We are a toy brand, and we want a light-up toy robot for children from three years. It travels over smooth indoor floors by itself, and turns away from whatever it runs into without help. It speaks and plays sounds, and its face, chest and hands light up. The child can pose the head and arms, and they stay where they are put. One switch starts everything.

Children will lean on it, pull its arms and hold its wheels while it runs, and none of this may break it. Parents must be able to change the cells with a screwdriver, and children must not reach them.

It is made under contract by a plastics moulder with a hand-assembly line. The moulder has no paint line. Side actions in moulds cost extra and must earn their place.

| Need | Target or limit |
|---|---|
| Volume | 100,000 a year |
| Size as packed, arms at rest | at most 290 high, 225 wide, 120 deep (mm) |
| Mass without cells | at most 400 g |
| Supply | 4.5 V from AA cells (14.5 x 50.5 mm at most) |
| Power, running | 2 W |
| Running time on one set | 4 h |
| Speed | 0.15 to 0.25 m/s |
| Standing on a slope, any pose | 10 degrees |
| Load down on the head | 50 N |
| Outward pull on a hand | 90 N |
| Push on a hand at the end of its travel | 50 N |
| Arm swing | at least 100 degrees |
| Head turn | at least 40 degrees each way |
| Toy safety | EN 71-1, EN 62115 |
| Price from the factory, without cells | at most 6 US dollars |

# The design

**What the robot has to survive**

With cells it will weigh about 0.4 kg, or 4 N. The 50 N on the head is therefore the load that sizes everything between neck and floor. The pull and push on a hand size the shoulder. The slope is the hard target: a figure up to 290 mm tall has to stand on a base no more than 120 mm deep.

**Walking or rolling**

Real walking legs come first to mind. With the feet 43 mm apart and the centre of mass around 110 mm up, each step needs a sideways lean of about atan(21.5/110) = 11 degrees. That uses up the slope margin and adds cranks and joints. I make legs and feet one rigid pedestal and let it roll.

To turn away from a wall I could use two motors and bumper switches. That doubles motor and gearing, and a toe bumper misses a chair that an arm meets first. At 6 dollars I choose one motor and a swivelling wheel case, a turret. An upright shaft comes down through the turret's pivot and drives the axle through mitre gears. While the way is free, the wheels roll. When they are held, the same torque swings the turret round until they find a free direction. No wire or sensor is involved.

This sets the wheel size. If the robot leans on one tyre, that tyre resists the swing with half the track over the wheel radius, 10.5/13 = 0.81 of the shaft's torque, so the turret still turns. A 20 mm wheel on the same track would give 1.05 and could stick. The tyres are 26 mm across and 21 mm apart.

**Motor, gears and clutch**

I take a size 130 motor at about 7,000 rpm under load. The stages are 32/8, 30/10 and 40/10, which is 48 to 1. The wheels turn at 146 rpm, and 146 x π x 26 mm is 0.2 m/s.

I allow 1.15 N of drag at the tyres, which is 15 mN·m at the axle. Through 48 to 1 at 70% that asks 0.45 mN·m of the motor. Swinging the turret asks more: just over half the weight on the tyres at a grip of 0.8 gives 2.1 x 0.8 x 10.5 = 18 mN·m, and I expect 15 to 25 on different floors.

A child who holds the wheels must not strip teeth, so the last spur gear is loose on its shaft and a spring presses its notches onto ridges with 45-degree flanks. The spring gives 6.5 N at the crest. At a friction of 0.2 the clutch slips at 6.5 x 3.7 x tan(56.3°), plus 3 for the rubbing spring, or 39 mN·m. At a friction of 0.1 to 0.3 the range is 31 to 49, above what the swing needs.

Each mesh pairs nylon with acetal, because like plastics wear each other. The upright shaft and the drive axle are headed steel wire with shoulders, so the parts pressed onto them have stops. They run in greased moulded holes.

**Keeping it upright**

The tyres stand 19 mm ahead of the middle and two free wheels 30 mm behind it. Two stubs under the toes, 47.5 mm ahead and 3.5 mm off the floor, catch a forward lean after atan(3.5/28.5) = 7 degrees with the wheels straight ahead.

The three cells weigh about 69 g. In the chest, 40 mm higher, they would lift the centre of mass by 69 x 40/404 = 7 mm. I set them upright, side by side, low in the back. A tabbed door with a captive M2.5 screw in a brass insert closes the bay.

**The path of 50 N**

The tyres take 63% of the head load by position and just over half the weight, about 34 N. The free wheels take 20 N, which their axle passes straight up to ribs in the rear shell. Each end of the drive axle carries 17 N at 5 mm from the middle of its bearing: 85 N·mm on a 2 mm shaft, or 108 MPa; with all 34 N on one tyre it is about 185. Drawn C10C steel yields at about 300 MPa. The turret pushes up on the gearbox's bush, and two screws hold the gearbox down on the sole. Two ribs, 10.5 mm high, carry this toward the toes and heels at about 17 MPa.

**Joints that stay put**

Each arm has a flanged 12 mm spigot, trapped between the body shells. Closing the shells squeezes two 3 mm rubber pads by 0.5 mm. I expect 4.5 N from each: 2 x 4.5 x 0.75 x 6 mm is 40 mN·m, against 9 from the arm's weight. The neck uses the same pads at twice the radius. A ratchet would hold too, but it clicks into steps and wears.

A lug on the arm's flange lies flat on a rib at each end of the swing and so protects the lamp wires in the spigot's 5 mm bore. A 50 N push 75 mm down the arm puts 50 x 75/10.3 = 364 N on it, about 18 MPa over 20 mm². The arm's end wall is 3 mm thick where most of the rest is 1.4, because the outward pull bends it. At the hand this pull also bends the spigot: 90 x 75 N·mm over 164 mm³ is 41 MPa, about where ABS yields.

**Shells without paint or side cores**

At this volume every plastic part is injection moulded. Body, head and arms are white ABS halves. Neck, shoulders and wrists are half-round in each half, so they need no side core. In the body shells only the pilots for the sole's screws need a slide.

Without paint, colour has to come as separate pieces: black ABS trim, and clear-blue ABS for visor, chest lenses and fists. Trim, visor and lenses have pegs that are staked behind the wall, so no screw shows in front. Pins along the seams keep the edges in line. In the body all but the waist pair enter slots 0.6 mm longer along the height, since two tall shells never shrink quite alike.

**Electrics**

A 42 by 40 mm board carries a voice chip and a controller, which runs the motor and six LEDs. The slide switch works a transistor that cuts the whole rail, so it carries only 0.5 mA. A 0.75 A resettable fuse comes first. Motor, speaker, switch, LEDs, connectors, screws and the door's insert are bought. Thin leads run from the board down the hollow legs, up the neck and through the shoulders, with slack for the swing.

**Putting it together**

Drive and turret are built as one unit and screwed to the sole. Contacts, switch, speaker and board go into the rear shell. The sole and both arms are laid in, every lead is plugged to the board while the shell lies open, and the front shell closes it with six screws from behind and two more from below, through the sole. Then the head closes round the neck, and cells and door come last. For repair the same screws come out, the head's first.

**Check against the brief**

- Volume: the moulded and stamped parts suit 100,000 a year; capacity is not shown until the cycle times are worked out.
- Size: met, 260 high, 200 wide, 110 deep.
- Mass: met, about 335 g without cells.
- Supply: met, three AA cells in series give 4.5 V. Cells of 14.5 x 50.5 mm fit, at a pitch of 14.8 and with 4.2 left for each spring.
- Power: I expect 0.4 A running, 1.8 W; to be tested.
- Running time: 4 h takes 1.6 Ah, which good alkaline cells should give; to be tested.
- Speed: 0.2 m/s by calculation on fresh cells. Half-used ones cut the stall torque from 67 to 48 mN·m and the speed about alike, to 0.14 m/s, a miss: the gearing must be made faster.
- Turning away from obstacles: to be tested. A toe stub could hang up in a corner; the cells far back work against that.
- Slope: with 69 g of cells I estimate 15 degrees facing downhill and 13 with the arms raised; lighter cells, or drive wheels turned aside, lower both. Facing uphill leaves less: with the free wheels only 26 mm behind the middle, half the weight is on the tyres, and it tips back at atan(22.5/110) = 11.6 degrees. Swinging the arms from rest, 36 degrees ahead of hanging, to 24 behind takes 2 x 9 x (sin 36° + sin 24°)/4 = 4.5 mm of that, and atan(18/110) = 9.3 degrees is a miss. So the free wheels stand 4 mm further back, and the heels reach 5 mm further to leave room behind them. The longer heels draw the centre of mass back by 0.3 mm, which leaves atan(21.7/110) = 11.2 degrees. Elsewhere the margin is thin; to be tested.
- Head load and hand push: to be tested, with the stresses above as the starting point. Hand pull: missed by the sum above; the spigot must be thickened, or the shoulder's rim shown to take enough of the bending.
- Arm swing: met, 120 degrees. Head turn: met, 45 each way.
- Poses: held by calculation, 40 mN·m against 9; the pads' ageing is to be tested.
- Wheels held: not shown; the teeth have to be worked out at the clutch's 49 mN·m.
- Sound, lights, one switch: speaker, LEDs and switch are drawn, but the board's chips and circuit are not yet, and must be laid out; loudness to be tested.
- Cells behind a screw: met. EN 71-1 and EN 62115: to be tested.
- Price: not costed. One motor, no bumper switches, rigid legs and few slides serve it.

Some weak spots stay open. The creases of the body and the roots of its screw bosses are sharp inside, so the first drop tests should look there. A crack could leave sharp edges in a child's hands, so these corners must be rounded before the moulds are made. The model still has them sharp, so this need is missed as yet: the radius of each corner has to be worked out where it runs into the curved wall, without sink marks outside. On half-used cells the motor stalls at about 48 mN·m on the upright shaft, so a high-friction clutch may not slip; the controller then stops the motor after two seconds. The motor and speaker plugs can be swapped, which shows at the first run; one of them needs a different socket before release.

design.py (build123d, millimetres) builds the pieces and their assembly, and ends with product, the parts list, where each made piece names the folder of its shop programs. Its other words: bodies: what moves as one, the first standing still; joins: how the copies of a body hold; joints: a tree, each at 0 in the pose drawn; holds_by: the pair that keeps a setting, or hand, or load; stops: copies that meet at the end of a range; couples: gears, screws, belts and cables; followers: pushed along until they touch; rolls: how it runs on the floor; cables: drawn only; order: each copy with the way it comes from, and how far; show: about six seconds of the product at work; along: threaded on before the wire is fixed; pushed: stays until it is moved on; yearly: how many are made in a year; spec: the ratings, loads, sizes and flows of such a product; turn: leaves its place by turning; drives: what moves each axis. Part 1 of 4:

FILE: design.py
"""T12 light-up toy robot with a bump-and-go drive."""

from functools import cache
from math import acos, asin, atan2, ceil, cos, degrees, dist, hypot, pi, radians, sin, sqrt, tan

from build123d import *


# ---------------------------------------------------------------- Sizes of the outside
# Each half shell lies on its seam: x across, y up, z out of its mould.
SEAM_FRONT = Location(Plane.XZ)
SEAM_REAR = Location(Plane(origin=(0, 0, 0), x_dir=(-1, 0, 0), z_dir=(0, 1, 0)))
WALL, TORSO_WALL, ARM_WALL, FIST_WALL = 1.5, 2, 1.4, 1.2
DRAFT, PIN_DRAFT, RIB_DRAFT = 1.5, 0.8, 0.6
COVE, RIB_COVE = 0.7, 0.5  # inside corners between walls, and at the roots of ribs and posts
SHUT_OFF = 5  # the lean of a core's end where it shuts on the cavity
BEYOND = 62  # a depth outside every shell

# Rows of (height, half width, depth in front, depth behind), in runs with a step between them
LEGS = (
    ((19, 54.9, 34.5, 46.5), (28, 54.7, 34.5, 46), (33, 53.2, 34.5, 44.5), (40, 50.2, 34.3, 42), (47, 47.9, 34, 39.5), (56, 46.2, 33.3, 37), (69.5, 44.5, 32, 34.5)),
    ((71.3, 42, 30.3, 32.5), (86, 37.7, 28.8, 29.5)),
    ((86.8, 34.9, 26.6, 27.3), (102, 33, 25.4, 25.8)),
)
APRON = (((38, 36, 35.8, 26), (70, 37, 33.6, 27.5), (97, 36.4, 30.8, 28.8), (102, 36.2, 30.3, 28.6), (105.6, 35.4, 29.4, 28)),)
TORSO = (((100, 33.3, 27, 26), (106, 34.4, 28, 26.5), (113, 36.8, 30, 27.3), (120, 38.6, 31.6, 28), (128, 42.6, 33, 28.5), (136, 46.4, 34.2, 28.8),
          (143, 48.5, 34.8, 29), (151, 47.3, 35, 29), (160, 45.7, 34.2, 28.8), (167, 44.4, 31.3, 27.8), (172, 43.4, 26, 24.5), (175.5, 42, 18.5, 18),
          (177.6, 38.5, 10, 10), (178.3, 32, 3, 3)),)
HEAD = (((183, 22.3, 22.6, 20.8), (196, 27, 26.5, 26), (207, 30, 28.6, 29), (226, 31.1, 30, 31), (240, 31.3, 30, 31), (246.5, 30.6, 28.6, 29.5),
         (251, 28.8, 26.2, 27), (255, 24.8, 21.8, 22.5), (258, 18, 15, 15.5), (259.5, 9.5, 8, 8), (260, 2.5, 2, 2)),)
FULLNESS = {LEGS: (2.35, 3), APRON: (2.35, 3), TORSO: (2.75, 3.3), HEAD: (2.15, 2.3)}
SKIRT_HALF, SKIRT_LOW, SKIRT_TOP, SKIRT_RISE = 56, 7, 23.8, (3, 1)
TOE_REACH, HEEL_REACH = 57, 53  # 110 deep in all
TOE_X, TOE_HEIGHT, TOE_DEPTH, TOE_R = 21.5, 24, 25, 30
KNEE_AT, KNEE_R, KNEE_OUT, KNEE_LEAN = (45.9, 57.5), 6.6, 3.6, 8
RIDGE = (((168, 29, 40.5, 21, 2), (176, 31, 43.2, 16.5, 2), (180, 34, 43.7, 12, 2), (183, 37.6, 43.6, 7.5, 2), (184.7, 40.2, 42.6, 2, 2)),)

# Outlines of (x, height, corner size)
PLATE_RISE, YOKE_RISE = 0.8, 1.1
CHEST_PLATE = ((0, 163.5, 2), (8, 158.5, 3), (26, 138.6, 8), (35, 130.6, 4), (54, 120), (54, 186), (0, 186))
BELLY_PLATE = ((0, 119.4), (14.6, 119.4), (23.6, 128.6, 2.5), (42, 115.2), (46, 119), (32, 129.5, 5), (22.8, 138, 6), (5, 158, 2), (0, 158))
MIDDLE_PLATE = ((0, 106.4), (15.1, 106.4), (15.7, 112, 4), (14.1, 118.5), (0, 118.5))
FLANK_PLATE = ((16.3, 106.4), (42, 106.4), (42, 114), (23.7, 127.3, 2.5), (15.3, 118.7), (16.9, 112, 4))
BACK_PLATES = (((0, 127), (54, 124), (54, 186), (0, 186)), ((0, 119.4), (46, 118), (46, 123), (0, 125)), ((0, 106.4), (42, 106.4), (42, 117), (0, 118.2)))
YOKE = ((0, 156.6, 4), (5.2, 156.6, 4.5), (5.2, 166.4, 2), (11, 169.4, 4), (23.5, 172.8, 3), (29, 181), (22, 181), (16, 175.8, 3), (0, 172.8, 3))
TABARD = ((0, 40), (8.6, 40), (13.8, 72, 8), (16.4, 97.2, 6), (42, 97.2), (42, 108), (0, 108))
WAISTBAND = ((0, 97.2), (42, 97.2), (42, 108), (0, 108))
CHEVRON = ((0, 0.2, 0.5), (2.9, -1.1, 0.4), (3.2, -0.1, 0.4), (0, 1.3, 0.5))
CHEVRON_HEIGHTS, EMBLEM_DOT = (164.5, 162), 159.8
DENTS, DENT_R, DENT_DEEP, TOE_DENT = ((TORSO, 153.8), (APRON, 101.8)), 2.6, 0.45, (26.5, 45.8)
BELT = ((16.4, 87.3, 0.6), (41, 87.1), (41, 96.6), (17.3, 96.4, 5.5))
BELT_THICK, BELT_PEGS = 1.3, ((21, 91.6), (27.5, 91.8))
BUCKLE = ((0, 65.8, 0.8), (8.2, 78, 9), (7.8, 96.2, 1.5), (0, 96.2))
BUCKLE_RIM, BUCKLE_TOP, BUCKLE_PEGS = 2.8, 35.6, ((0, 90), (0, 78))
BEZEL = ((8.2, 163.6, 5.5), (32.8, 141, 5), (44.6, 147.8, 5), (42.6, 161, 6), (37.4, 173, 5))
BEZEL_THICK, BEZEL_PEGS, BEZEL_TOP_PEG = 1.9, ((13.4, 163.2), (33.3, 145), (40.6, 147.5)), (26.5, 168.5)
LENS = ((15, 163.4, 2.5), (33.2, 146.8, 2.5), (42, 150.6, 2), (40, 161, 6), (35.2, 169.4, 2))
LENS_FLOOR, LENS_RIM, LENS_GRID, CHEST_LAMP = 19, 1.5, 3, (32.5, 158)
LENS_PEGS = ((22.8, 161.4), (34.5, 151.3), (29.5, 163.8))
BEZEL_FOOT, LENS_FOOT, LENS_TIP = 19.8, 23.6, 17.8  # flats in place of feather edges, and one for the gate

# The helmet: brow, chin guard, visor, gem, and ear blocks with horns
HEAD_LOW, BROW_RISE, CHIN_RISE = 186, 1.5, 2.5
BROW = ((0, 219, 0.8), (8.3, 226.5), (25, 226.9, 4), (36, 228.4), (36, 235), (21, 240.2, 9), (0, 240.8))
CHIN_GUARD = ((0, 181), (18.2, 181), (28, 205.4), (24.9, 205.4), (19.9, 198.5, 4), (12.9, 193.9, 2), (0, 193.9))
CHIN = ((0, 180), (9.6, 180), (10, 192.8), (0, 192.8))
VISOR = ((0, 194.9), (12.6, 194.9, 2), (19.2, 199.4, 4), (24, 206.3, 2), (25.2, 225.9, 0.8), (8.7, 225.5, 0.8), (0, 217.9, 0.8))
VISOR_THICK, VISOR_FLOOR, VISOR_PEGS, HEAD_LAMP = 1.3, 13, ((16.6, 222.2), (14.6, 199.4)), (15.5, 214)
EYE = ((-3.9, -5.3, 5), (3.9, -5.3, 5), (3.9, 5.3, 5), (-3.9, 5.3, 5))
SMILE = ((0, 199.4, 3.5), (7.6, 200.8, 3), (13.6, 204.6, 0.4), (13, 205.6, 0.4), (7.2, 202, 3), (0, 200.7, 3.5))
GEM = ((0, 227, 0.8), (6.4, 236.7, 0.8), (0, 246.2, 0.8))
GEM_RIM, GEM_TOP, GEM_POINT, GEM_PEGS = 3.2, 34, 1.6, ((0, 236.7),)
EAR = ((24, 206.8), (37.6, 208.2), (37.2, 231.4), (24, 236))
HORN = ((24, 225), (33.6, 225), (43.8, 244.6), (47.3, 254), (42.9, 257), (37.5, 252.4), (24, 237.6))
EAR_DEPTH, EAR_SLOPE, EAR_SUNK, HORN_DEPTH, HORN_SLOPE = 16.6, 8, 1.8, 13.2, 10
EAR_PANEL = ((22, 210.4, 0.4), (33.2, 210.4, 0.4), (33.2, 223.4, 0.4), (22, 223.4, 0.4))
EAR_BACKING = ((22, 206, 0.4), (34.4, 206, 0.4), (34.4, 224.8, 0.4), (22, 224.8, 0.4))  # the wall behind the panel and round its sides
EAR_KNOB_AT, EAR_KNOB_R, EAR_KNOB_OUT = (37.4, 217.8), 5.3, 4.6

# The left arm lies on its seam: x along the shoulder's axis, -y toward the fist. Rows of (along, from, to, depth, fullness)
SHOULDER_AT, SHOULDER_TILT, SHOULDER_R = (46.4, 159), 10, 13.6
ARM_SWING = 36  # ahead of hanging straight down
ROOT_R, JOINT_GAP = 13, 0.3
UPPER_ARM = (((4.6, -17.5, 14.6, 14, 2.2), (9, -16.4, 20.6, 14.3, 2.2), (17, -12, 26.4, 14, 2.2), (27, -4.6, 29, 12.8, 2.2), (35, 5, 28.5, 10, 2.2),
              (39.5, 13, 25, 5, 2.2)),)
PAULDRON = ((-26, 1), (6, 1), (17.6, 14.6), (12.4, 22.2), (12.2, 34, 3), (17, 45), (-26, 45))
PAULDRON_UNDER = ((-26, 1), (16, 1), (21, 10.5), *PAULDRON[3:])
UNDER_DEEPER = 1.12, 1.17  # the lower half of the upper arm and of the forearm
PAULDRON_PLATE = ((-24, 10.8), (2, 8.9), (8.4, 16.4), (5.9, 23.6), (7.5, 32), (3, 42), (-24, 20))
PAULDRON_RISE = 1.8
FIN, FIN_HALF = ((7.6, 14), (28, 2), (30.8, 8), (23.8, 20.8, 6), (15, 29)), 2
STUD_AT, STUD_D, STUD_SEAT, STUD_THICK = (26.1, -20.7), 9.6, 12.6, 1.2
ARM_DENTS = ((19.6, 17.8), (20.6, 34))
WRIST_AT, WRIST_TURN = (14.8, -54.9), -30
FOREARM = (((0, -13, 12.6, 12.3, 2.1), (4.4, -13.5, 12.7, 12.6, 2.1)),
           ((5, -13.9, 13.1, 13, 2.1), (17.5, -15.8, 13.2, 13.2, 2.1), (27.5, -14.3, 12.8, 12.6, 2.1), (35.5, -9.2, 13.6, 11.2, 2.1), (42.5, -3.2, 13.7, 9, 2.1),
            (47.2, 0, 12.2, 6.7, 2.1), (50.2, 2.6, 9.6, 3.9, 2.1), (51.1, 4.8, 7.4, 1.2, 2.1)))
FOREARM_PLATE = ((-7, 9), (6, 7.6), (7.4, 18), (7.6, 30, 3), (1.4, 25, 4), (-6.8, 20.6))
ELBOW_GUARD = ((-20, 23), (-7, 22.4, 4), (1, 26.8, 4), (8.4, 34, 4), (20, 28), (20, 58), (-20, 58))
FOREARM_RIB, RIB_START, RIB_PITCH, RIB_COUNT = ((9.4, 2.2, 0.8), (17, -2.6), (17, 0.4), (9.4, 5.2, 0.8)), 8, 4, 5
PALM = (((-27, -6, -0.4, 4.6, 2.4), (-25, -8.4, 2.8, 7.8, 2.4), (-20.5, -10.4, 6, 9.6, 2.4), (-15, -12, 8, 10.4, 2.4), (-9, -12.8, 8.7, 10.9, 2.3),
         (-5, -11.6, 8.6, 10, 2.1), (-2.6, -9.4, 8.4, 8.4, 2)),)
# Curled fingers, each with its height over the seam: the two in the middle, the forefinger and the little finger
MIDDLE_FINGER = ((-19, -18, 2), (-14.2, -24.8, 3), (-9.5, -28, 2.5), (-2.4, -27.8, 2.5), (2, -20, 3), (-2, -9, 2), (-16.4, -10, 3)), 5.2
FOREFINGER = ((-18, -17, 2), (-12.2, -24.6, 3), (-3.6, -25.2, 3), (0.4, -17, 3), (-3, -10, 2), (-15.4, -10.8, 3)), 10.9
LITTLE_FINGER = ((-14.4, -19.6, 2), (-10.4, -26.2, 2.5), (-2.4, -26, 2.5), (1, -19, 3), (-3, -10, 2), (-13.4, -11, 3)), 10
THUMB = (((-2, -12, -6.4, 8.6, 2.2), (6, -14.4, -3.8, 13, 2.2), (13, -14.8, -5.6, 12.8, 2.2), (17.6, -16.6, -6.8, 12, 2.2), (20, -18.8, -8.8, 9, 2.2),
          (21.4, -17, -12, 3.6, 2.2)),)
THUMB_ROOM_END = -15  # the thumb's hooked tip is solid from here on
CUFF_HALF, CUFF_HIGH, CUFF_FLANGE, CUFF_END, FIST_PEG = 9.2, 8.8, 0.8, 3, (-2, -22.6)

# Tapping screws: thread, length, pilot hole, clearance hole, boss, well for the head
SCREW, SCREW_LENGTH, PILOT, CLEAR, BOSS, WELL = 2.6, 8, 2.1, 2.9, 5.4, 5.6
SMALL, SMALL_LENGTH, SMALL_PILOT, SMALL_CLEAR, SMALL_BOSS, SMALL_WELL = 2.2, 6.5, 1.75, 2.5, 4.6, 4.8
TINY, TINY_LENGTH, TINY_PILOT = 2, 5, 1.6
PILOT_DEEP, SOCKET_DEEP, WELL_FLOOR, WELL_WALL = 11, 1.2, 1.6, 1.3
# Each screw's place, and how far from the seam its boss ends
BODY_SCREWS = ((33, 169, 5), (32, 128, 10), (38.5, 49, 8))
HEAD_SCREWS = ((0, 250.5, 11.5), (0, 200, 0.5))
ARM_SCREWS = ((17, -4, 2.5), (30, -36, 0.5))
# Pins along the seams keep the edges of the halves in line: their heights on legs, torso and head, and their other places
SEAM_PIN, SEAM_PIN_LENGTH, SEAM_HOLE, SEAM_BOSS, SEAM_PIN_IN = 1.8, 3, 1.9, 3.8, 1.1
SEAM_SLOT = 0.6  # the body's holes, but for the pair at the waist, are so much longer along its height, over which the two shells shrink unlike
SKIRT_PIN, LEG_PINS, TORSO_PINS, HEAD_PINS, COLLAR_PIN, HORN_PIN = 17.5, (78,), (110, 140), (193, 251), (23, 175.1), (43.5, 253.3)
UPPER_ARM_PINS, FOREARM_PINS = ((9, 15), (17.8, -24.6)), ((-11.8, 9), (10.6, 9), (10.1, 44.8))  # the second stiffens the crook of the elbow
PEG_D, PEG_HOLE, PEG_BOSS, STAKE_D, STAKE_HIGH, TRIM_GAP = 2, 2.15, 4.4, 3.2, 0.8, 0.08
LED_D, LED_FLANGE, LED_LEAD, LED_PITCH, LED_SEAT, LED_SOCKET = 5, 1, 4, 2.5, 5.2, 3.5

# Shoulders and neck: a flanged spigot between two rubber pads, which the shells squeeze by a sixth as they close, and a lug between two ribs.
# A pad presses on a shoulder's spigot with 4.5 N, and the two hold 40 mN m; the arm's weight asks 9.
GRIP_PAD, GRIP_CORNER, GRIP_SQUEEZE, GRIP_PLAY, GRIP_AT = (3, 8, 3), 0.5, 0.5, 0.15, -2.5
END_PLAY, BORE_PLAY = 0.08, 0.15
SPIGOT_R, SPIGOT_BORE, SPIGOT_FLANGE, SPIGOT_FLANGE_THICK, CHEEK, ARM_RANGE = 6, 2.5, 8, 4.2, 4.1, 60
ROOT_WALL = 3  # the arm's end wall, which carries the spigot when the arm is pulled outward
SHOULDER_LUG, STOP_AT, STOP_THICK = 13.5, 3.5, 3.5
NECK_R, NECK_SPIGOT, NECK_FLANGE, NECK_FLANGE_THICK, NECK_LUG, NECK_LUG_WIDE, JAW_FLOOR, NECK_RANGE = 16.2, 12, 14, 3, 17, 10, 3.2, 45
NECK_TOP = HEAD_LOW - END_PLAY

# The bay takes three AA cells (IEC R6, 14.5 x 50.5 at most). It lies low and far back, so that their weight keeps the robot upright on a slope
CELL_D, CELL_LENGTH, CELL_PITCH, CELL_DEPTH = 14.3, 50.3, 14.8, 29
STRIP, DIMPLE_D, DIMPLE_HIGH, CELL_SPRING_D, CELL_SPRING_WIRE, CELL_SPRING_FITTED, CELL_SPRING_FREE = 0.4, 2, 1.1, 5.4, 0.5, 4.4, 8
BAY_LOW, BAY_HALF, BAY_FLOOR, PACK_DEPTH, PACK_ROOT = 73.5, 22.4, 21.7, 38, 16
BAY_TOP = BAY_LOW + 2 * STRIP + DIMPLE_HIGH + CELL_LENGTH + CELL_SPRING_FITTED
CONTACT_HALF, CONTACT_HIGH, CONTACT_SLOT, LUG_HALF, LUG_LENGTH = 6.2, 14.4, 1.1, 1.5, 6
TAB_X, TAB_HALF, TAB_BEND, TAB_OVER = 4.2, 1, 0.4, 2.4
DOOR_HALF, DOOR_LOW, DOOR_TOP, DOOR_SCREW, DOOR_GAP = 23.6, 62.8, 135.3, 67.6, 0.2
DOOR_TAB_X, DOOR_TAB_HALF, DOOR_TAB_ROOT, DOOR_TAB_OUT, DOOR_TAB_THICK = 12, 4, 2.4, 2.9, 1.6
DOOR_RIBS, DOOR_RIB_THICK = ((CELL_PITCH / 2, 4.5), (BAY_HALF - 0.9, 3.2)), 1  # x and height: between the cells, and beside them
DOOR_THREAD, DOOR_SCREW_LENGTH, DOOR_HEAD, INSERT_D, INSERT_LENGTH = 2.5, 6, (5, 2.1), 3.5, 4  # ISO 7045 in a heat-set insert
CUP_D, CUP_DEEP, CUP_FLOOR, RETAINER_D, RETAINER_THICK = 8, 2.2, 1.2, 4.6, 0.4

# Board, speaker and switch, all on the rear shell
BOARD_AT, BOARD_SIZE, BOARD_CORNER, BOARD_THICK, BOARD_DEPTH, BOARD_HOLE_X = 106, (42, 40), 2, 1.6, 13.2, 17.5
SOCKET_ROW = 15.4
# JST series: pitch, the socket's length beyond its end pins, its depth and height, the height with the plug in it, and the offset of its middle from the pins
SERIES = {"XH": (2.5, 4.9, 5.75, 7, 9.8, 0.5), "PH": (2, 3.9, 4.5, 6, 8, 0.55), "ZH": (1.5, 3, 3.5, 4.5, 5.6, 0.45)}
# Only sockets with the same pin-out take the same plug: series and ways of each kind
CONNECTOR_KINDS = {"Supply connector": ("XH", 2), "Two-way connector": ("PH", 2), "Three-way connector": ("PH", 3), "Four-way connector": ("PH", 4),
                   "Fist connector": ("ZH", 2)}
# Sockets: the middle of each on the board, and its kind
SOCKETS = {"supply": (15, -SOCKET_ROW, "Supply connector"), "motor": (-5, -SOCKET_ROW, "Two-way connector"), "speaker": (-15, -SOCKET_ROW, "Two-way connector"),
           "right fist": (-15.6, SOCKET_ROW, "Fist connector"), "head": (-5.9, SOCKET_ROW, "Four-way connector"), "chest": (5.9, SOCKET_ROW, "Four-way connector"),
           "left fist": (15.6, SOCKET_ROW, "Fist connector"), "switch": (5, -SOCKET_ROW, "Three-way connector")}
EYE_SOCKET, EYE_PLUG, EYE_PITCH, EYE_SOCKET_AT = (11, 9, 5), (9.8, 4, 3.4), 2, 213.5  # in-line, behind the face
SPEAKER_AT, SPEAKER_D, SPEAKER_HIGH, SPEAKER_SEAT, CLAMP_X, CLAMP_THICK, SOUND_HOLE = 44, 28, 5, 31.5, 19.6, 1.8, 1.8
PAD_D, FOAM, FOAM_ROOM = 12, 3, 1.9
SWITCH_AT, SWITCH_SEAT, SWITCH_HOLE_X, SWITCH_HOLE, SWITCH_PLATE = 150, 22.5, 7.5, 2.2, 0.5  # SS-12F15
SWITCH_KNOB, SWITCH_KNOB_HIGH, SWITCH_TRAVEL, SWITCH_PILOT_DEEP = 3, 8, 3, 5.2

# The sole, and the drive about the turret's axis
SOLE_LOW, SOLE_TOP, SOLE_GAP = 11.5, 13, 0.25
SOLE_SCREWS = ((TOE_X, 52), (13, 48))  # x and depth, in front and behind
GUARD_R, GUARD_LOW, STUB_AT, STUB_D, STUB_LOW = 25.4, 4, (37, -47.5), 4.2, 3.5
IDLER_X, IDLER_Y, IDLER_D, IDLER_WIDE, IDLER_HUB_R, IDLER_AXLE, CHANNEL_HALF, KEEPER_OFFSET = 38.5, 30, 24, 4.4, 3.3, 90, 2.4, 4.5
SOLE_RIB_FROM, SOLE_RIB_HIGH, GUSSET_HIGH = -50, 10.5, 7
TURRET_Y = -19
# Shafts step down toward their ends: each pressed part stops on a shoulder, and clears every knurl but its own
SHAFT_D, JOURNAL_D, HUB_SEAT_D, CLUTCH_D = 2, 2.8, 3, 3.8
POINT, SEAT_LEAD, RUNNING_PLAY, GEAR_PLAY, PRESS_FIT = 0.3, 0.15, 0.15, 0.08, 0.05
RUNNING_BORE, GEAR_BORE, PRESS_BORE = SHAFT_D + RUNNING_PLAY, SHAFT_D + GEAR_PLAY, SHAFT_D - PRESS_FIT
# Room for a gate's vestige. On the wheels and the crown gear that is a ring round the bore's end: it runs in a relief, and the hub's face bears outside it
GATE_RELIEF, GATE_ROOM, HUB_FACE_R = 4.1, 0.5, 2.8
# The wheels' radius is more than half their track, so the drive swings the turret even while the robot leans on one tyre
WHEEL_D, WHEEL_X, WHEEL_WIDE, WHEEL_BOSS, TYRE_WIDE, TYRE_CROWN, TYRE_STRETCH, RIM_D = 26, 10.5, 5.6, 0.4, 4.8, 1.2, 0.5, 21
RIM_LUGS, RIM_LUG = 6, (0.7, 4, 1.6)  # high, long and wide
AXLE_Z, AXLE_LENGTH, AXLE_COLLAR, AXLE_COLLAR_WIDE, AXLE_BEARING = WHEEL_D / 2, 37, 4.2, 1.2, 2.6
TURRET_R, TURRET_WALL, TURRET_FLOOR, TURRET_BOTTOM_R, TURRET_ROOF = 20.6, 1.3, 2.5, 18.6, 28
COLLAR_R, COLLAR_Z, TURRET_SCREWS = 23, SOLE_TOP + 1.2, ((-3, -11.5), (3, 11.5))
# The pivot rises from a well between the wheels. It can tip 0.8 degrees in its bush, which leaves the collar 0.8 clear of the sole
PIVOT_R, PIVOT_LOW, PIVOT_WELL_R, BUSH_TOP, BUSH_WALL = 3, 22.7, 5.2, 34, 1.3
PIVOT_TOP = BUSH_TOP - GATE_ROOM  # the clutch hub rests on the bush

# Gears: crown stage, two spur stages and a ramp clutch on the upright shaft, then mitre gears to the axle
MODULE, PRESSURE, BACKLASH, SHIFT = 0.5, 20, 0.05, 0.3
PINION_TEETH, CROWN_TEETH, LEAD_TEETH, MIDDLE_TEETH, OUTPUT_TEETH = 8, 32, 10, 30, 40
MITRE_MODULE, MITRE_TEETH, MITRE_FACE, MITRE_BACK, AXLE_MITRE_BACK = 0.8, 12, 3.2, 7.5, 7.1
RATIO = CROWN_TEETH / PINION_TEETH * MIDDLE_TEETH / LEAD_TEETH * OUTPUT_TEETH / LEAD_TEETH
MOTOR_RPM = 7000
MIDDLE_AT, CROWN_AT = (-7.5, 10), (-13.5, 18)
HUB_Z, HUB_R, HUB_HIGH = BUSH_TOP + 0.1, 4.9, 3
RAMP_RADII, RAMP_HIGH, RAMP_CREST, NOTCH_PLAY = (2.8, 4.6), 0.8, 0.4, 0.4
OUTPUT_Z, OUTPUT_WIDE, MIDDLE_Z, MIDDLE_WIDE, CROWN_Z, CROWN_DISC = HUB_Z + HUB_HIGH, 3, 41.3, 2.3, 44.2, 1.35
CROWN_RADII, CROWN_TOOTH, CROWN_DROP = (7.7, 8.2, 8.7), 1, 2.75
# Crown and middle gear stand on thrust faces. The nylon middle gear has room to swell; the crown lifts no further than the gap between its disc and the pinion
MIDDLE_FOOT, CROWN_FOOT, THRUST_D, THRUST_GAP, MIDDLE_FLOAT, CROWN_FLOAT = OUTPUT_Z - 0.3, MIDDLE_Z - 0.3, 3.6, 0.02, 0.3, 0.15
# With the gear on the ramps' crest the spring gives 6.5 N. At a friction of 0.1, 0.2 and 0.3 the clutch slips at 31, 39 and 49 mN m
CLUTCH_SPRING_D, CLUTCH_WIRE, CLUTCH_COILS, CLUTCH_FITTED, CLUTCH_FREE = 5.2, 0.5, 4, 6, 9.5
SHAFT_LOW, SHAFT_TOP, SHAFT_COLLAR, SHAFT_COLLAR_HIGH = AXLE_Z + MITRE_FACE + 0.2, 51, 6, 1.2
SPRING_Z = OUTPUT_Z + OUTPUT_WIDE
PIN_LOW, PIN_LENGTH, PIN_BORE = 31, 20, SHAFT_D - 0.03  # ABS bears less stretch than the gears do

# The gearbox takes a size 130 motor, 20 across and 15 over its flats
MOTOR_X, MOTOR_WIDE, MOTOR_FLATS, MOTOR_LENGTH, MOTOR_SHAFT, PINION_WIDE = 1.5, 20, 15, 25, 9.5, 4.6
MOTOR_Z = CROWN_Z + CROWN_DISC + CROWN_DROP
CASE = ((-8, -11.2), (12, -11.2), (12, 7.4), (26.7, 7.4), (26.7, 28.6), (-23.5, 28.6), (-23.5, 8))
CASE_LOW, CASE_FLOOR, CASE_CORNER, CASE_FOOT_X, CASE_REST = 28.7, 1.8, 9.5, 28.5, (0, 27.5)
CASE_SCREWS = ((16.2, -7.5, 180), (-27.7, 21, 0), (14, 32.8, -90))  # x, y, and the way to the wall
LID_ROOF, LID_EAR, LID_BEARING = MOTOR_Z + MOTOR_FLATS / 2, 2.2, MOTOR_Z - 0.4

SHOULDER = Pos(*SHOULDER_AT) * Rot(0, 0, SHOULDER_TILT)
KNEE = Pos(*KNEE_AT) * Rot(0, 0, KNEE_LEAN - 90)
WRIST = Pos(*WRIST_AT) * Rot(0, 0, WRIST_TURN)
THUMB_PLACE = Rot(0, 0, 90)
ALONG_X = Rot(0, 0, -90)
ON_BASE = (Align.CENTER, Align.CENTER, Align.MIN)


# ---------------------------------------------------------------- Sculpted bodies
def side(table, rear=False):
    """The rows of the front or the rear half of a symmetric body."""
    return tuple(tuple((r[0], -r[1], r[1], r[2 + rear], FULLNESS[table][rear]) for r in run) for run in table)


def deepened(runs, factor, more=0.0):
    """The same rows with other depths."""
    return tuple(tuple((*row[:3], factor * row[3] + more, row[4]) for row in run) for run in runs)


def eased(run):
    """Rows at even steps on a curve that passes through the given ones and never overshoots them."""
    if len(run) == 2:
        return list(run)
    spans = list(zip(run, run[1:]))
    steps = [hypot(b[0] - a[0], max(abs(v - u) for u, v in zip(a[1:4], b[1:4]))) for a, b in spans]
    rates = [[(v - u) / h for u, v in zip(a, b)] for (a, b), h in zip(spans, steps)]
    slopes = [rates[0], *([2 * p * q / (p + q) if p * q > 0 else 0 for p, q in zip(a, b)] for a, b in zip(rates, rates[1:])), rates[-1]]
    rows, count = [], max(round(sum(steps) / 4), 6)
    for i in range(count + 1):
        s, k = i * sum(steps) / count, 0
        while k < len(steps) - 1 and s > steps[k]:
            s, k = s - steps[k], k + 1
        t, h = s / steps[k], steps[k]
        rows.append(tuple((1 + 2 * t) * (1 - t) ** 2 * a + t * (1 - t) ** 2 * h * p + t * t * (3 - 2 * t) * b + t * t * (t - 1) * h * q
                          for a, b, p, q in zip(run[k], run[k + 1], slopes[k], slopes[k + 1])))
    return rows


@cache
def laid(runs, grow):
    """The runs of rows of a body whose whole surface is moved out by grow."""
    runs = [eased(run) for run in runs]
    chain = [row for run in runs for row in run]
    leans = [pi / 2, *(atan2(b[3] - a[3], b[0] - a[0]) for a, b in zip(chain, chain[1:])), -pi / 2]
    shifts = [-grow * (sin(a) + sin(b)) / (1 + cos(a - b)) for a, b in zip(leans, leans[1:])]
    shifts[0], shifts[-1] = -grow, grow
    moved = []
    for run in runs:
        rows = []
        for k, row in enumerate(run):
            a, b, shift = run[max(k - 1, 0)], run[min(k + 1, len(run) - 1)], shifts.pop(0)
            rates = [(v - u) / (b[0] - a[0]) for u, v in zip(a[1:4], b[1:4])]
            rows.append((row[0] + shift, *(v + shift * r + way * grow * hypot(1, r) for v, r, way in zip(row[1:4], rates, (-1, 1, 1))), row[4]))
        moved.append([r for r in rows if r[2] - r[1] > 1 and r[3] > 0.5 and (r in (rows[0], rows[-1]) or rows[0][0] < r[0] < rows[-1][0])])
    return moved


def arch(y, x0, x1, high, full, lean):
    """A section over the seam, drafted at its feet. full: 2 is half an ellipse, 4 nearly square."""
    k, mid = (8 * 2 ** (-1 / full) - 4) / 3, (x0 + x1) / 2
    half, slope = (x1 - x0) / 2, k * high * tan(radians(DRAFT))
    poles = [(-half, 0), (slope - half, k * high), (-k * half, high), (k * half, high), (half - slope, k * high), (half, 0)]
    return Edge.make_bspline([(mid + x, y + lean * z, z) for x, z in poles], [0, 0, 0, 0, 1, 1, 2, 2, 2, 2], 3)


@cache
def hull(runs, grow=0.0):
    """Half a body, lofted along y through its rows and standing on the seam. Both ends have draft."""
    runs = laid(runs, grow)
    low, top = runs[0][0][0], runs[-1][-1][0]
    arches = [[arch(*row, tan(radians(0.7)) * (low + top - 2 * row[0]) / (top - low)) for row in run] for run in runs]
    steps = [[a[-1], b[0]] for a, b in zip(arches, arches[1:])]
    skins = [Shell.make_loft([Wire([edge]) for edge in run], ruled=len(run) == 2).face() for run in arches + steps]
    ends = [arches[0][0], arches[-1][-1]]
    feet = [Edge.make_line(end @ 0, end @ 1) for end in ends]
    rim = [edge for skin in skins for edge in skin.edges() if abs((edge @ 0.5).Z) < 1e-4]
    return Solid(Shell([*skins, *(Face(Wire(pair)) for pair in zip(ends, feet)), Face(Wire(rim + feet))]))


def row_at(runs, grow, y):
    """That body's row at y."""
    rows = [row for run in laid(runs, grow) for row in run]
    y = min(max(y, rows[0][0]), rows[-1][0])
    a, b = next(pair for pair in zip(rows, rows[1:]) if pair[1][0] >= y)
    return [u + (v - u) * (y - a[0]) / (b[0] - a[0]) for u, v in zip(a, b)]


def depth(runs, grow, x, y):
    """How far that body's surface stands over the seam at x, y; beside the body it falls below the seam."""
    _, x0, x1, high, full = row_at(runs, grow, y)
    left = 1 - abs((2 * x - x0 - x1) / (x1 - x0)) ** full
    return high * left ** (1 / full) if left > 0 else -4


def dent(runs, x, y):
    """A ball that leaves a shallow round dent in a body's surface."""
    slopes = [depth(runs, 0, x - dx, y - dy) - depth(runs, 0, x + dx, y + dy) for dx, dy in ((0.5, 0), (0, 0.5))]
    centre = Vector(x, y, depth(runs, 0, x, y)) + Vector(*slopes, 1).normalized() * (DENT_R - DENT_DEEP)
    return Solid.make_sphere(DENT_R, Plane(centre, x_dir=(0, 0, 1), z_dir=(0, 1, 0)))


def whole(outline):
    """The corners of an outline, anticlockwise, with its mirrored half if it starts and ends on x = 0."""
    corners = [(*corner, 1.2)[:3] for corner in outline]
    if corners[0][0] == corners[-1][0] == 0:
        corners += [(-x, y, size) for x, y, size in corners[-2:0:-1]]
    return corners


def inset(outline, by):
    """The outline moved inward."""
    corners, moved = whole(outline), []
    for a, b, c in zip(corners[-1:] + corners, corners, corners[1:] + corners[:1]):
        p, q = atan2(b[1] - a[1], b[0] - a[0]), atan2(c[1] - b[1], c[0] - b[0])
        mitre = by / (1 + cos(p - q))
        moved.append((b[0] - mitre * (sin(p) + sin(q)), b[1] + mitre * (cos(p) + cos(q)), max(b[2] - by * sin(q - p), 0.3)))
    return moved


def ring(outline, by, z):
    """The poles of the outline's sides and round corners, moved inward, at a height z or z(x, y)."""
    drawn, corners, curves = whole(outline), inset(outline, by), []
    height = z if callable(z) else lambda x, y: z
    between = lambda a, b, t: (a[0] + (b[0] - a[0]) * t, a[1] + (b[1] - a[1]) * t)
    lifted = lambda point: Vector(*point, height(*point))
    share = lambda a, b: min(a[2] / dist(a[:2], b[:2]), 0.45)
    for k, (a, b, c) in enumerate(zip(corners, corners[1:] + corners, corners[2:] + corners)):
        first, last = share(a, b), 1 - share(b, a)
        count = ceil(dist(drawn[k][:2], drawn[(k + 1) % len(drawn)][:2]) / 24)
        for i in range(count):
            p, q, r, s = (lifted(between(a, b, first + (last - first) * (i + j / 3) / count)) for j in range(4))
            curves.append([p, (q * 18 - p * 5 - r * 9 + s * 2) / 6, (r * 18 - s * 5 - q * 9 + p * 2) / 6, s])
        curves.append([s, lifted(b[:2]), lifted(between(b, c, share(b, c)))])
    return curves


def skinned(*bands):
    """A solid of bands, each ruled between two rings or curved through three; the first and the last ring are flat."""
    walls = [Face.make_bezier_surface(poles) for band in bands for poles in zip(*band)]
    caps = [Face(Wire([Edge.make_bezier(*poles) for poles in curves])) for curves in (bands[0][0], bands[-1][-1])]
    return Solid(Shell(walls + caps))


def stack(outline, *levels):
    """A solid ruled through rings of (inset, height)."""
    rings = [ring(outline, *level) for level in levels]
    return skinned(*zip(rings, rings[1:]))


def coved(outline, floor, mouth):
    """A pocket from its floor to its mouth, each (inset, height), with a cove round the floor."""
    wall = [a + (b - a) * COVE / abs(mouth[1] - floor[1]) for a, b in zip(floor, mouth)]
    rings = [ring(outline, *level) for level in ((floor[0] + COVE, floor[1]), floor, wall, mouth)]
    return skinned(rings[:3], rings[2:])


def stencil(outline, runs, low, high, bevel=0.9, by=0.0):
    """The outline carried through a body along the pull, bevelled between its surfaces low and high."""
    top = max(row[3] for run in runs for row in run) + high + 8
    under = lambda x, y: depth(runs, low - 0.3, x, y) - 0.7
    over = lambda x, y: depth(runs, high + 0.3, x, y) + 0.7
    return stack(outline, (by - 0.15, -14), (by, under), (by + bevel, over), (by + bevel + 0.4, top))


@cache
def plated(runs, low, *layers):
    """A body's surface low with plates on it that follow it: layers of (rise, bevel, outlines), the lowest first."""
    with BuildPart() as body:
        add(hull(runs, low))
        for high, bevel, outlines in layers:
            add([stencil(outline, runs, low, high, bevel, -0.25 * bevel) for outline in outlines])
            add(hull(runs, high), mode=Mode.INTERSECT)
            low = high
    return body.part


def opposite(outline):
    return tuple((-x, *rest) for x, *rest in reversed(outline))


def both(*shapes):
    return [*shapes, *(shape.mirror(Plane.YZ) for shape in shapes)]


def pairs(*points):
    return [(way * x, *rest) for x, *rest in points for way in (1, -1)]


def knob(radius, out, grow=0.0):
    """Half a round stud along y, which stands out from y = 0 and has a domed edge."""
    rows = ((-4, 1.03), (out - 2.2, 0.98), (out - 0.7, 0.84), (out - 0.1, 0.55), (out, 0.3))
    return hull((tuple((y, -radius * f, radius * f, radius * f, 2) for y, f in rows),), grow)


def barrel(*steps):
    """Half a turned body along y, from steps of (from, to, radius) whose end faces have draft."""
    with BuildPart() as part:
        for start, end, radius in steps:
            roll = Solid.make_cylinder(radius, end - start + 2, Plane((0, start - 1, 0), x_dir=(0, 0, -1), z_dir=(0, 1, 0)))
            add(roll & rib(-radius - 1, radius + 1, start, end, 0, radius + 1, lean=-RIB_DRAFT))
    return part.part


def outlet(start, end, radius):
    """Half a bore along y that leaves a shell at end. Its core runs on past that face, and shuts on the cavity with a lean."""
    past = end + 0.2
    with BuildPart() as core:
        add(barrel((start, past + radius, radius)))
        split(bisect_by=Plane((0, past, radius), z_dir=(0, -1, -tan(radians(SHUT_OFF)))))
    return core.part


# ---------------------------------------------------------------- Moulded features, drafted along z
def level(edges, z):
    """The edges that lie flat at height z."""
    return edges.filter_by(lambda edge: all(abs((edge @ t).Z - z) < 1e-3 for t in (0, 0.5, 1)))


def inside_corners(part):
    """The edges at which two faces of a part meet in a notch."""
    faces = {}
    for face in part.faces():
        for edge in face.edges():
            faces.setdefault(edge, []).append(face)
    corners = ShapeList()
    for edge, pair in faces.items():
        a, b = (face.normal_at(edge @ 0.5) for face in (pair[0], pair[-1]))
        if a.dot(b) < 0.7 and part.is_inside(edge @ 0.5 + (a - b) * 0.03):
            corners.append(edge)
    return corners


def upright(edges):
    """The edges that run along the pull."""
    return edges.filter_by(lambda edge: abs((edge % 0.5).Z) > 0.99)


def rounded(core, z, radius=COVE):
    """A core with the edges of its face at height z rounded: it leaves a cove between floor and wall."""
    with BuildPart() as part:
        add(core)
        fillet(level(part.edges(), z), radius)
    return part.part


def post(x, y, tip, root, d, lean=RIB_DRAFT):
    """A round post or hole, d across at its tip and wider toward its root."""
    plane, high = Plane((x, y, tip), z_dir=(0, 0, root - tip)), abs(root - tip)
    return Solid.make_cone(d / 2, d / 2 + high * tan(radians(lean)), high, plane) if lean else Solid.make_cylinder(d / 2, high, plane)


def pin(x, y, start, end, d):
    return post(x, y, start, end, d, 0)


def rib(x0, x1, y0, y1, tip, root, corner=0.0, lean=RIB_DRAFT):
    """A rib or pocket of these sizes at its tip, and wider toward its root."""
    plane = Plane(((x0 + x1) / 2, (y0 + y1) / 2, tip), x_dir=(1, 0, 0), z_dir=(0, 0, tip - root))
    with BuildPart() as part:
        with BuildSketch(plane) as plan:
            Rectangle(abs(x1 - x0), abs(y1 - y0))
            if corner:
                fillet(plan.vertices(), corner)
        extrude(amount=-abs(root - tip))
        if lean:
            draft(part.faces().filter_by(Axis.Z, reverse=True), plane, lean)
    return part.part


def pilot(x, y, mouth, end, d):
    """The drafted hole for a tapping screw; it has the diameter d where the thread grips."""
    return post(x, y, end, mouth, d - 2 * (abs(end - mouth) - 3) * tan(radians(RIB_DRAFT)))


def lead_in(z, way, d, size=0.3, at=(0, 0)):
    """The chamfer at the mouth of a bore; way points into it."""
    return Solid.make_cone(d / 2 + size, d / 2 - 0.1, size + 0.1, Plane((*at, z), z_dir=(0, 0, way)))


def lamp_holes(x, y, floor):
    """Through a pair of sockets and the floor that they stand on."""
    return [post(u, v, floor - WALL - 0.5, floor + LED_SOCKET + 0.5, LED_SEAT, PIN_DRAFT) for u, v in pairs((x, y))]


def bosses(screws):
    return [post(x, y, end, BEYOND, BOSS) - pilot(x, y, end, end + PILOT_DEEP, PILOT) for x, y, end in screws]


def wells(screws):
    """In the other shell, a well takes each screw's head."""
    return [post(x, y, WELL_FLOOR - end, BEYOND, WELL) for x, y, end in screws]


def well_walls(screws, root):
    """The wells cross the seam, and a socket in the end of each locates the boss."""
    return [post(x, y, -end - SOCKET_DEEP, root, WELL + 2 * WELL_WALL) for x, y, end in screws]


def well_sockets(screws):
    socket = lambda x, y, end: pin(x, y, -end - SOCKET_DEEP, -end, BOSS + 0.25).fuse(lead_in(-end - SOCKET_DEEP, 1, BOSS + 0.25, 0.5, (x, y)))
    return [socket(x, y, end).fuse(pin(x, y, -end, WELL_FLOOR - end, CLEAR)) for x, y, end in screws]


def along_seam(runs, wall, heights):
    """Places for seam pins, just inside a body's wall."""
    return [(round(row_at(runs, -wall, y)[2] - SEAM_PIN_IN, 1), y) for y in heights]


def seam_pins(places):
    """Each stands out over the seam, with a pointed end."""
    tip = lambda x, y: Solid.make_cone(SEAM_PIN / 2 - 0.4, SEAM_PIN / 2, 0.8, Plane((x, y, -SEAM_PIN_LENGTH)))
    return [pin(x, y, 0.8 - SEAM_PIN_LENGTH, 0, SEAM_PIN).fuse(tip(x, y)) for x, y in places]


def oval(x, y, tip, root, d, longer):
    """A post or hole, d across at its tip and so much longer along y."""
    if not longer:
        return post(x, y, tip, root, d, PIN_DRAFT)
    with BuildPart() as part:
        for z in (tip, root):
            with BuildSketch(Plane((x, y, z))):
                SlotCenterToCenter(longer, d + 2 * abs(z - tip) * tan(radians(PIN_DRAFT)), rotation=90)
        loft(ruled=True)
    return part.part


def seam_bosses(places, holed, slotted=()):
    """Under each pin, and in the other half round its hole; they run along the wall until they meet it."""
    return [oval(*at, 0, BEYOND, SEAM_BOSS, SEAM_SLOT * (at in slotted)) if holed else post(*at, 0, BEYOND, SEAM_PIN + 1.2, PIN_DRAFT) for at in places]


def seam_holes(places, slotted=()):
    return [oval(*at, SEAM_PIN_LENGTH + 1, 0, SEAM_HOLE, SEAM_SLOT * (at in slotted)) for at in places]


def grip_pocket(x0, x1, spigot):
    """The seat of a friction pad, at the bottom of half a bearing whose axis is x."""
    _, long, thick = GRIP_PAD
    return rib(x0, x1, -long / 2 - GRIP_PLAY, long / 2 + GRIP_PLAY, spigot - GRIP_SQUEEZE + thick, 1)


def peg_seat(runs, wall, x, y):
    """The depth of the flat inside a shell on which a peg is staked."""
    return round(min(depth(runs, -wall, x + dx, y + dy) for dx, dy in ((2, 0), (-2, 0), (0, 2), (0, -2))) - 0.8, 1)


def peg(x, y, seat, root, staked):
    """A peg with its head as staked, or the longer plain peg that leaves the mould."""
    end = pin(x, y, seat - STAKE_HIGH, seat, STAKE_D) if staked else pin(x, y, seat - STAKE_HIGH * (STAKE_D / PEG_D) ** 2, seat, PEG_D)
    return post(x, y, seat, root, PEG_D, PIN_DRAFT).fuse(end)


def legs_on(floor, places, staked):
    """The posts on which a clear piece stands, each with a peg through the floor."""
    return [post(x, y, floor, BEYOND, PEG_D + 1.2).fuse(peg(x, y, floor - WALL, floor + 1, staked)) for x, y in places]


def hollowed(outside, inside):
    """A moulding: what the cavity forms, less what the core forms."""
    with BuildPart() as part:
        add(outside)
        add(inside, mode=Mode.SUBTRACT)
    return part.part


def mirrored(shape, plane=Plane.YZ):
    with BuildPart() as part:
        add(shape)
        mirror(about=plane, mode=Mode.REPLACE)
    return part.part


def lug_corner(reach, angle):
    """Where the leading corner of the neck's lug lies when it has turned by angle: along its starting direction, and across."""
    a = radians(angle)
    return reach * cos(a) - NECK_LUG_WIDE / 2 * sin(a), reach * sin(a) + NECK_LUG_WIDE / 2 * cos(a)


# ---------------------------------------------------------------- Body
def skirt_row(rear):
    """From, to, depth and fullness of the skirt: one arch behind, one for each foot in front."""
    return (-SKIRT_HALF, SKIRT_HALF, HEEL_REACH, 3.3) if rear else (2 * TOE_X - SKIRT_HALF, SKIRT_HALF, TOE_REACH, 2.3)


def skirt(rear, grow=0.0):
    lobe = hull((((2, *skirt_row(rear)), (SKIRT_TOP, *skirt_row(rear))),), grow)
    return [lobe] if rear else both(lobe)


def toe(grow=0.0):
    """A ball that runs back into the leg as a drafted cone, cut off inside the skirt."""
    r, lean = TOE_R + grow, radians(DRAFT)
    foot = (r * cos(lean), TOE_DEPTH + r * sin(lean))
    with BuildPart() as part:
        with BuildSketch(Plane((TOE_X, TOE_HEIGHT, 0), x_dir=(0, -1, 0), z_dir=(-1, 0, 0))):
            with BuildLine():
                Polyline((0, TOE_DEPTH + r), (0, 1), (foot[0] + (foot[1] - 1) * tan(lean), 1), foot)
                RadiusArc(foot, (0, TOE_DEPTH + r), -r)
            make_face()
        revolve(axis=Axis((TOE_X, TOE_HEIGHT, 0), (0, 0, 1)))
        split(bisect_by=Plane((0, TOE_HEIGHT - 4, 0), z_dir=(0, 1, 0)))
    return part.part


def frame(outline, rim, top):
    """The raised rim round a flat inlay."""
    return stack(outline, (-rim - 1.2, top - 12), (-rim, top - 1), (0.7 - rim, top))


def frame_recess(outline, top):
    return stack(outline, (-0.1, top - WALL), (-0.25, top + 1))


def frame_room(outline, rim, top):
    return coved(outline, (1.3 - rim, top - 2 * WALL), (0.3 - rim, top - 15))


BEZEL_SEATS = [*((x, y, peg_seat(side(TORSO), TORSO_WALL, x, y)) for x, y in BEZEL_PEGS), (*BEZEL_TOP_PEG, LENS_FLOOR - WALL - 0.5)]
BELT_SEATS = [(x, y, peg_seat(side(LEGS), WALL, x, y)) for x, y in BELT_PEGS]
BODY_PINS = pairs((SKIRT_HALF - WALL - SEAM_PIN_IN, SKIRT_PIN), *along_seam(side(LEGS), WALL, LEG_PINS), *along_seam(side(TORSO), TORSO_WALL, TORSO_PINS), COLLAR_PIN)
BODY_SLOTS = [(x, y) for x, y in BODY_PINS if y != TORSO_PINS[0]]


def neck():
    """The neck, its spigot with a cove at the root, and the flange inside the head."""
    flange = HEAD_LOW + JAW_FLOOR + END_PLAY
    with BuildPart() as part:
        add(barrel((172, NECK_TOP, NECK_R), (NECK_TOP - 1, flange + 1, NECK_SPIGOT), (flange, flange + NECK_FLANGE_THICK, NECK_FLANGE)))
        fillet(inside_corners(part.part).sort_by(Axis.Y)[0], COVE)
    return part.part


def body_skin(rear):
    """The outer shape that the front and the rear shell have in common, with the plates of each."""
    legs, apron, torso = (side(table, rear) for table in (LEGS, APRON, TORSO))
    front_plates = ((0, 0.9, (CHEST_PLATE, BELLY_PLATE, MIDDLE_PLATE, FLANK_PLATE, opposite(FLANK_PLATE))), (YOKE_RISE, 0.9, (YOKE,)))
    with BuildPart() as skin:
        add(hull(legs))
        add(skirt(rear))
        if not rear:
            add(both(toe()))
        add(hull(apron) & stencil(WAISTBAND if rear else TABARD, apron, -2.5, 0, 0.8))
        add(both(KNEE * knob(KNEE_R, KNEE_OUT)))
        split(bisect_by=Plane((0, SKIRT_LOW, 0), z_dir=(0, 1, -tan(radians(SKIRT_RISE[rear])))))
        add(plated(torso, -PLATE_RISE, *(((0, 0.9, BACK_PLATES),) if rear else front_plates)))
        add(both(hull(RIDGE)))
        add(both(SHOULDER * ALONG_X * barrel((-7, 0, SHOULDER_R))))
        add(neck())
    return skin.part


def neck_room():
    """The room in the neck, with a cove under its top."""
    with BuildPart() as room:
        add(barrel((170, NECK_TOP - WALL, NECK_R - WALL)))
        fillet(room.edges().filter_by(GeomType.LINE, reverse=True).sort_by(Axis.Y)[-1], COVE)
        add(outlet(171, HEAD_LOW + JAW_FLOOR + END_PLAY + NECK_FLANGE_THICK, NECK_SPIGOT - WALL))
    return room.part

def body_room(rear):
    """The room inside either shell, with the bearings of the shoulders and the seats of the sole."""
    legs, apron, torso = (side(table, rear) for table in (LEGS, APRON, TORSO))
    stop = rib(-CHEEK - SPIGOT_FLANGE_THICK, -1, STOP_AT + 0.06, STOP_AT + STOP_THICK, sqrt((SPIGOT_FLANGE + 0.3) ** 2 - STOP_AT ** 2), BEYOND)
    x, reach = SOLE_SCREWS[rear]
    with BuildPart() as room:
        add(hull(legs, -WALL))
        add(skirt(rear, -WALL))
        if not rear:
            add(both(toe(-WALL)))
        add(hull(apron, -WALL - 0.2) & stencil(WAISTBAND if rear else TABARD, apron, -4, -WALL, 0.5, 1.9))
        add(both(KNEE * knob(KNEE_R, KNEE_OUT, -WALL)))
        add(hull(torso, -TORSO_WALL))
        add(both(hull(RIDGE, -WALL)))
        add(neck_room())
        # Cheeks that take the thrust of the arms' flanges, and the ribs that end their swing
        add(both(SHOULDER * rib(-CHEEK, 1, -11.5, 11.5, 0, 30).fuse(stop)), mode=Mode.SUBTRACT)
        add(both(SHOULDER * ALONG_X * outlet(-CHEEK - 1, 0, SPIGOT_R + BORE_PLAY)))
        add(both(SHOULDER * grip_pocket(-CHEEK - 0.5, GRIP_AT + GRIP_PAD[0] / 2 + GRIP_PLAY, SPIGOT_R)))
        add(seam_bosses(BODY_PINS, not rear, BODY_SLOTS), mode=Mode.SUBTRACT)
        add(both(rib(x - 2.2, x + 2.2, SOLE_TOP + 0.05, SOLE_TOP + 7, reach - 2.4, BEYOND)), mode=Mode.SUBTRACT)
    return room.part


def sole_pilots(rear):
    """The pilot holes for the sole's screws, which a slide forms from below."""
    x, reach = SOLE_SCREWS[rear]
    return both(Solid.make_cylinder(SMALL_PILOT / 2, 6.7, Plane((x, SOLE_TOP - 1, reach), z_dir=(0, 1, 0))))


@cache
def front_shell_form():
    torso, screws = side(TORSO), pairs(*BODY_SCREWS)
    seats = pairs(*BEZEL_SEATS, *BELT_SEATS)
    rim = hull(torso, LENS_RIM) & (stack(LENS, (-0.45, LENS_FLOOR - 1), (-0.2, 40)) - stack(LENS, (0.6, LENS_FLOOR - 2), (0.33, 41)))
    with BuildPart() as outside:
        add(body_skin(False))
        add(frame(BUCKLE, BUCKLE_RIM, BUCKLE_TOP))
        add(frame_recess(BUCKLE, BUCKLE_TOP), mode=Mode.SUBTRACT)
        # A rim parts each lens from its bezel, and a plinth carries the bezel where the chest falls away
        add(both(rim))
        add(both(stack(BEZEL, (-0.5, 10), (-0.3, BEZEL_FOOT - TRIM_GAP))))
        # Lamp pockets behind the lenses, the slots of the emblem, and the dents down the middle
        add(both(coved(LENS, (1.5, LENS_FLOOR), (1.1, 40))), mode=Mode.SUBTRACT)
        add([Pos(0, y) * stack(CHEVRON, (0.05, 27), (-0.08, 40)) for y in CHEVRON_HEIGHTS], mode=Mode.SUBTRACT)
        add(post(0, EMBLEM_DOT, 27, 40, 1.6), mode=Mode.SUBTRACT)
        add([*(dent(side(table), 0, y) for table, y in DENTS), post(0, *TOE_DENT, TOE_REACH - 6, 2.6, 10)], mode=Mode.SUBTRACT)
        add([post(x, y, seat - 0.2, BEYOND, PEG_HOLE, PIN_DRAFT) for x, y, seat in seats], mode=Mode.SUBTRACT)
        add([pin(x, y, BUCKLE_TOP - 4, BEYOND, PEG_HOLE) for x, y in BUCKLE_PEGS], mode=Mode.SUBTRACT)
        add([pin(x, y, LENS_FLOOR - WALL - 0.5, LENS_FLOOR + 1, PEG_HOLE) for x, y in pairs(*LENS_PEGS)], mode=Mode.SUBTRACT)
        add([post(x, y, LENS_FLOOR + LED_SOCKET, LENS_FLOOR - 1, LED_D + 2.4, 2) for x, y in pairs(CHEST_LAMP)])
        add(lamp_holes(*CHEST_LAMP, LENS_FLOOR), mode=Mode.SUBTRACT)
    with BuildPart() as inside:
        add(body_room(False))
        add(frame_room(BUCKLE, BUCKLE_RIM, BUCKLE_TOP))
        add(both(stack(LENS, (0, LENS_FLOOR - WALL), (-0.4, 40))), mode=Mode.SUBTRACT)
        add([post(x, y, seat, BEYOND, PEG_BOSS) for x, y, seat in seats], mode=Mode.SUBTRACT)
        add(bosses(screws), mode=Mode.SUBTRACT)
        add(seam_holes(BODY_PINS, BODY_SLOTS))
    return outside.part, inside.part


def make_front_shell():
    outside, inside = front_shell_form()
    with BuildPart() as shell:
        add(hollowed(outside, inside))
        add(sole_pilots(False), mode=Mode.SUBTRACT)
    return shell.part


def contact_places():
    """For the lower and the upper end of the bay: its height, the way into the bay, and the x of its terminal."""
    return (BAY_LOW, 1, CELL_PITCH), (BAY_TOP, -1, -CELL_PITCH)


def contact_tabs(span):
    return -span / 2 - TAB_X, span / 2 + TAB_X


def bay():
    """The room for the cells, with a slot at each end for a bridge and one for a terminal."""
    ends = CONTACT_SLOT + 1
    with BuildPart() as room:
        add(rib(-BAY_HALF, BAY_HALF, BAY_LOW + ends, BAY_TOP - ends, BAY_FLOOR, PACK_DEPTH, 1))
        add(both(rib(CELL_PITCH / 2 - 0.6, CELL_PITCH / 2 + 0.6, BAY_LOW + 10, BAY_TOP - 10, BAY_FLOOR + 3.6, BAY_FLOOR - 1, lean=5)), mode=Mode.SUBTRACT)
        fillet(level(room.edges(), BAY_FLOOR), COVE)
        for y, way, x in contact_places():
            for first, last in ((x, x), sorted((0, -x))):
                add(rib(first - CONTACT_HALF - 0.25, last + CONTACT_HALF + 0.25, y, y + way * CONTACT_SLOT, BAY_FLOOR, PACK_DEPTH))
                add(rib(first - CONTACT_HALF + 1, last + CONTACT_HALF - 1, y + way * 0.5, y + way * 3, BAY_FLOOR, PACK_DEPTH))
            # Slots in the floor, for the terminal's lug and for the tabs of both plates
            tabs = [middle + tab for middle, span in ((x, 0), (-x / 2, CELL_PITCH)) for tab in contact_tabs(span)]
            for at, half in ((x, LUG_HALF), *((tab, TAB_HALF) for tab in tabs)):
                add(rib(at - half - 0.3, at + half + 0.3, y, y + way * CONTACT_SLOT, BAY_FLOOR - 2, BAY_FLOOR + 0.1, lean=0))
    return room.part
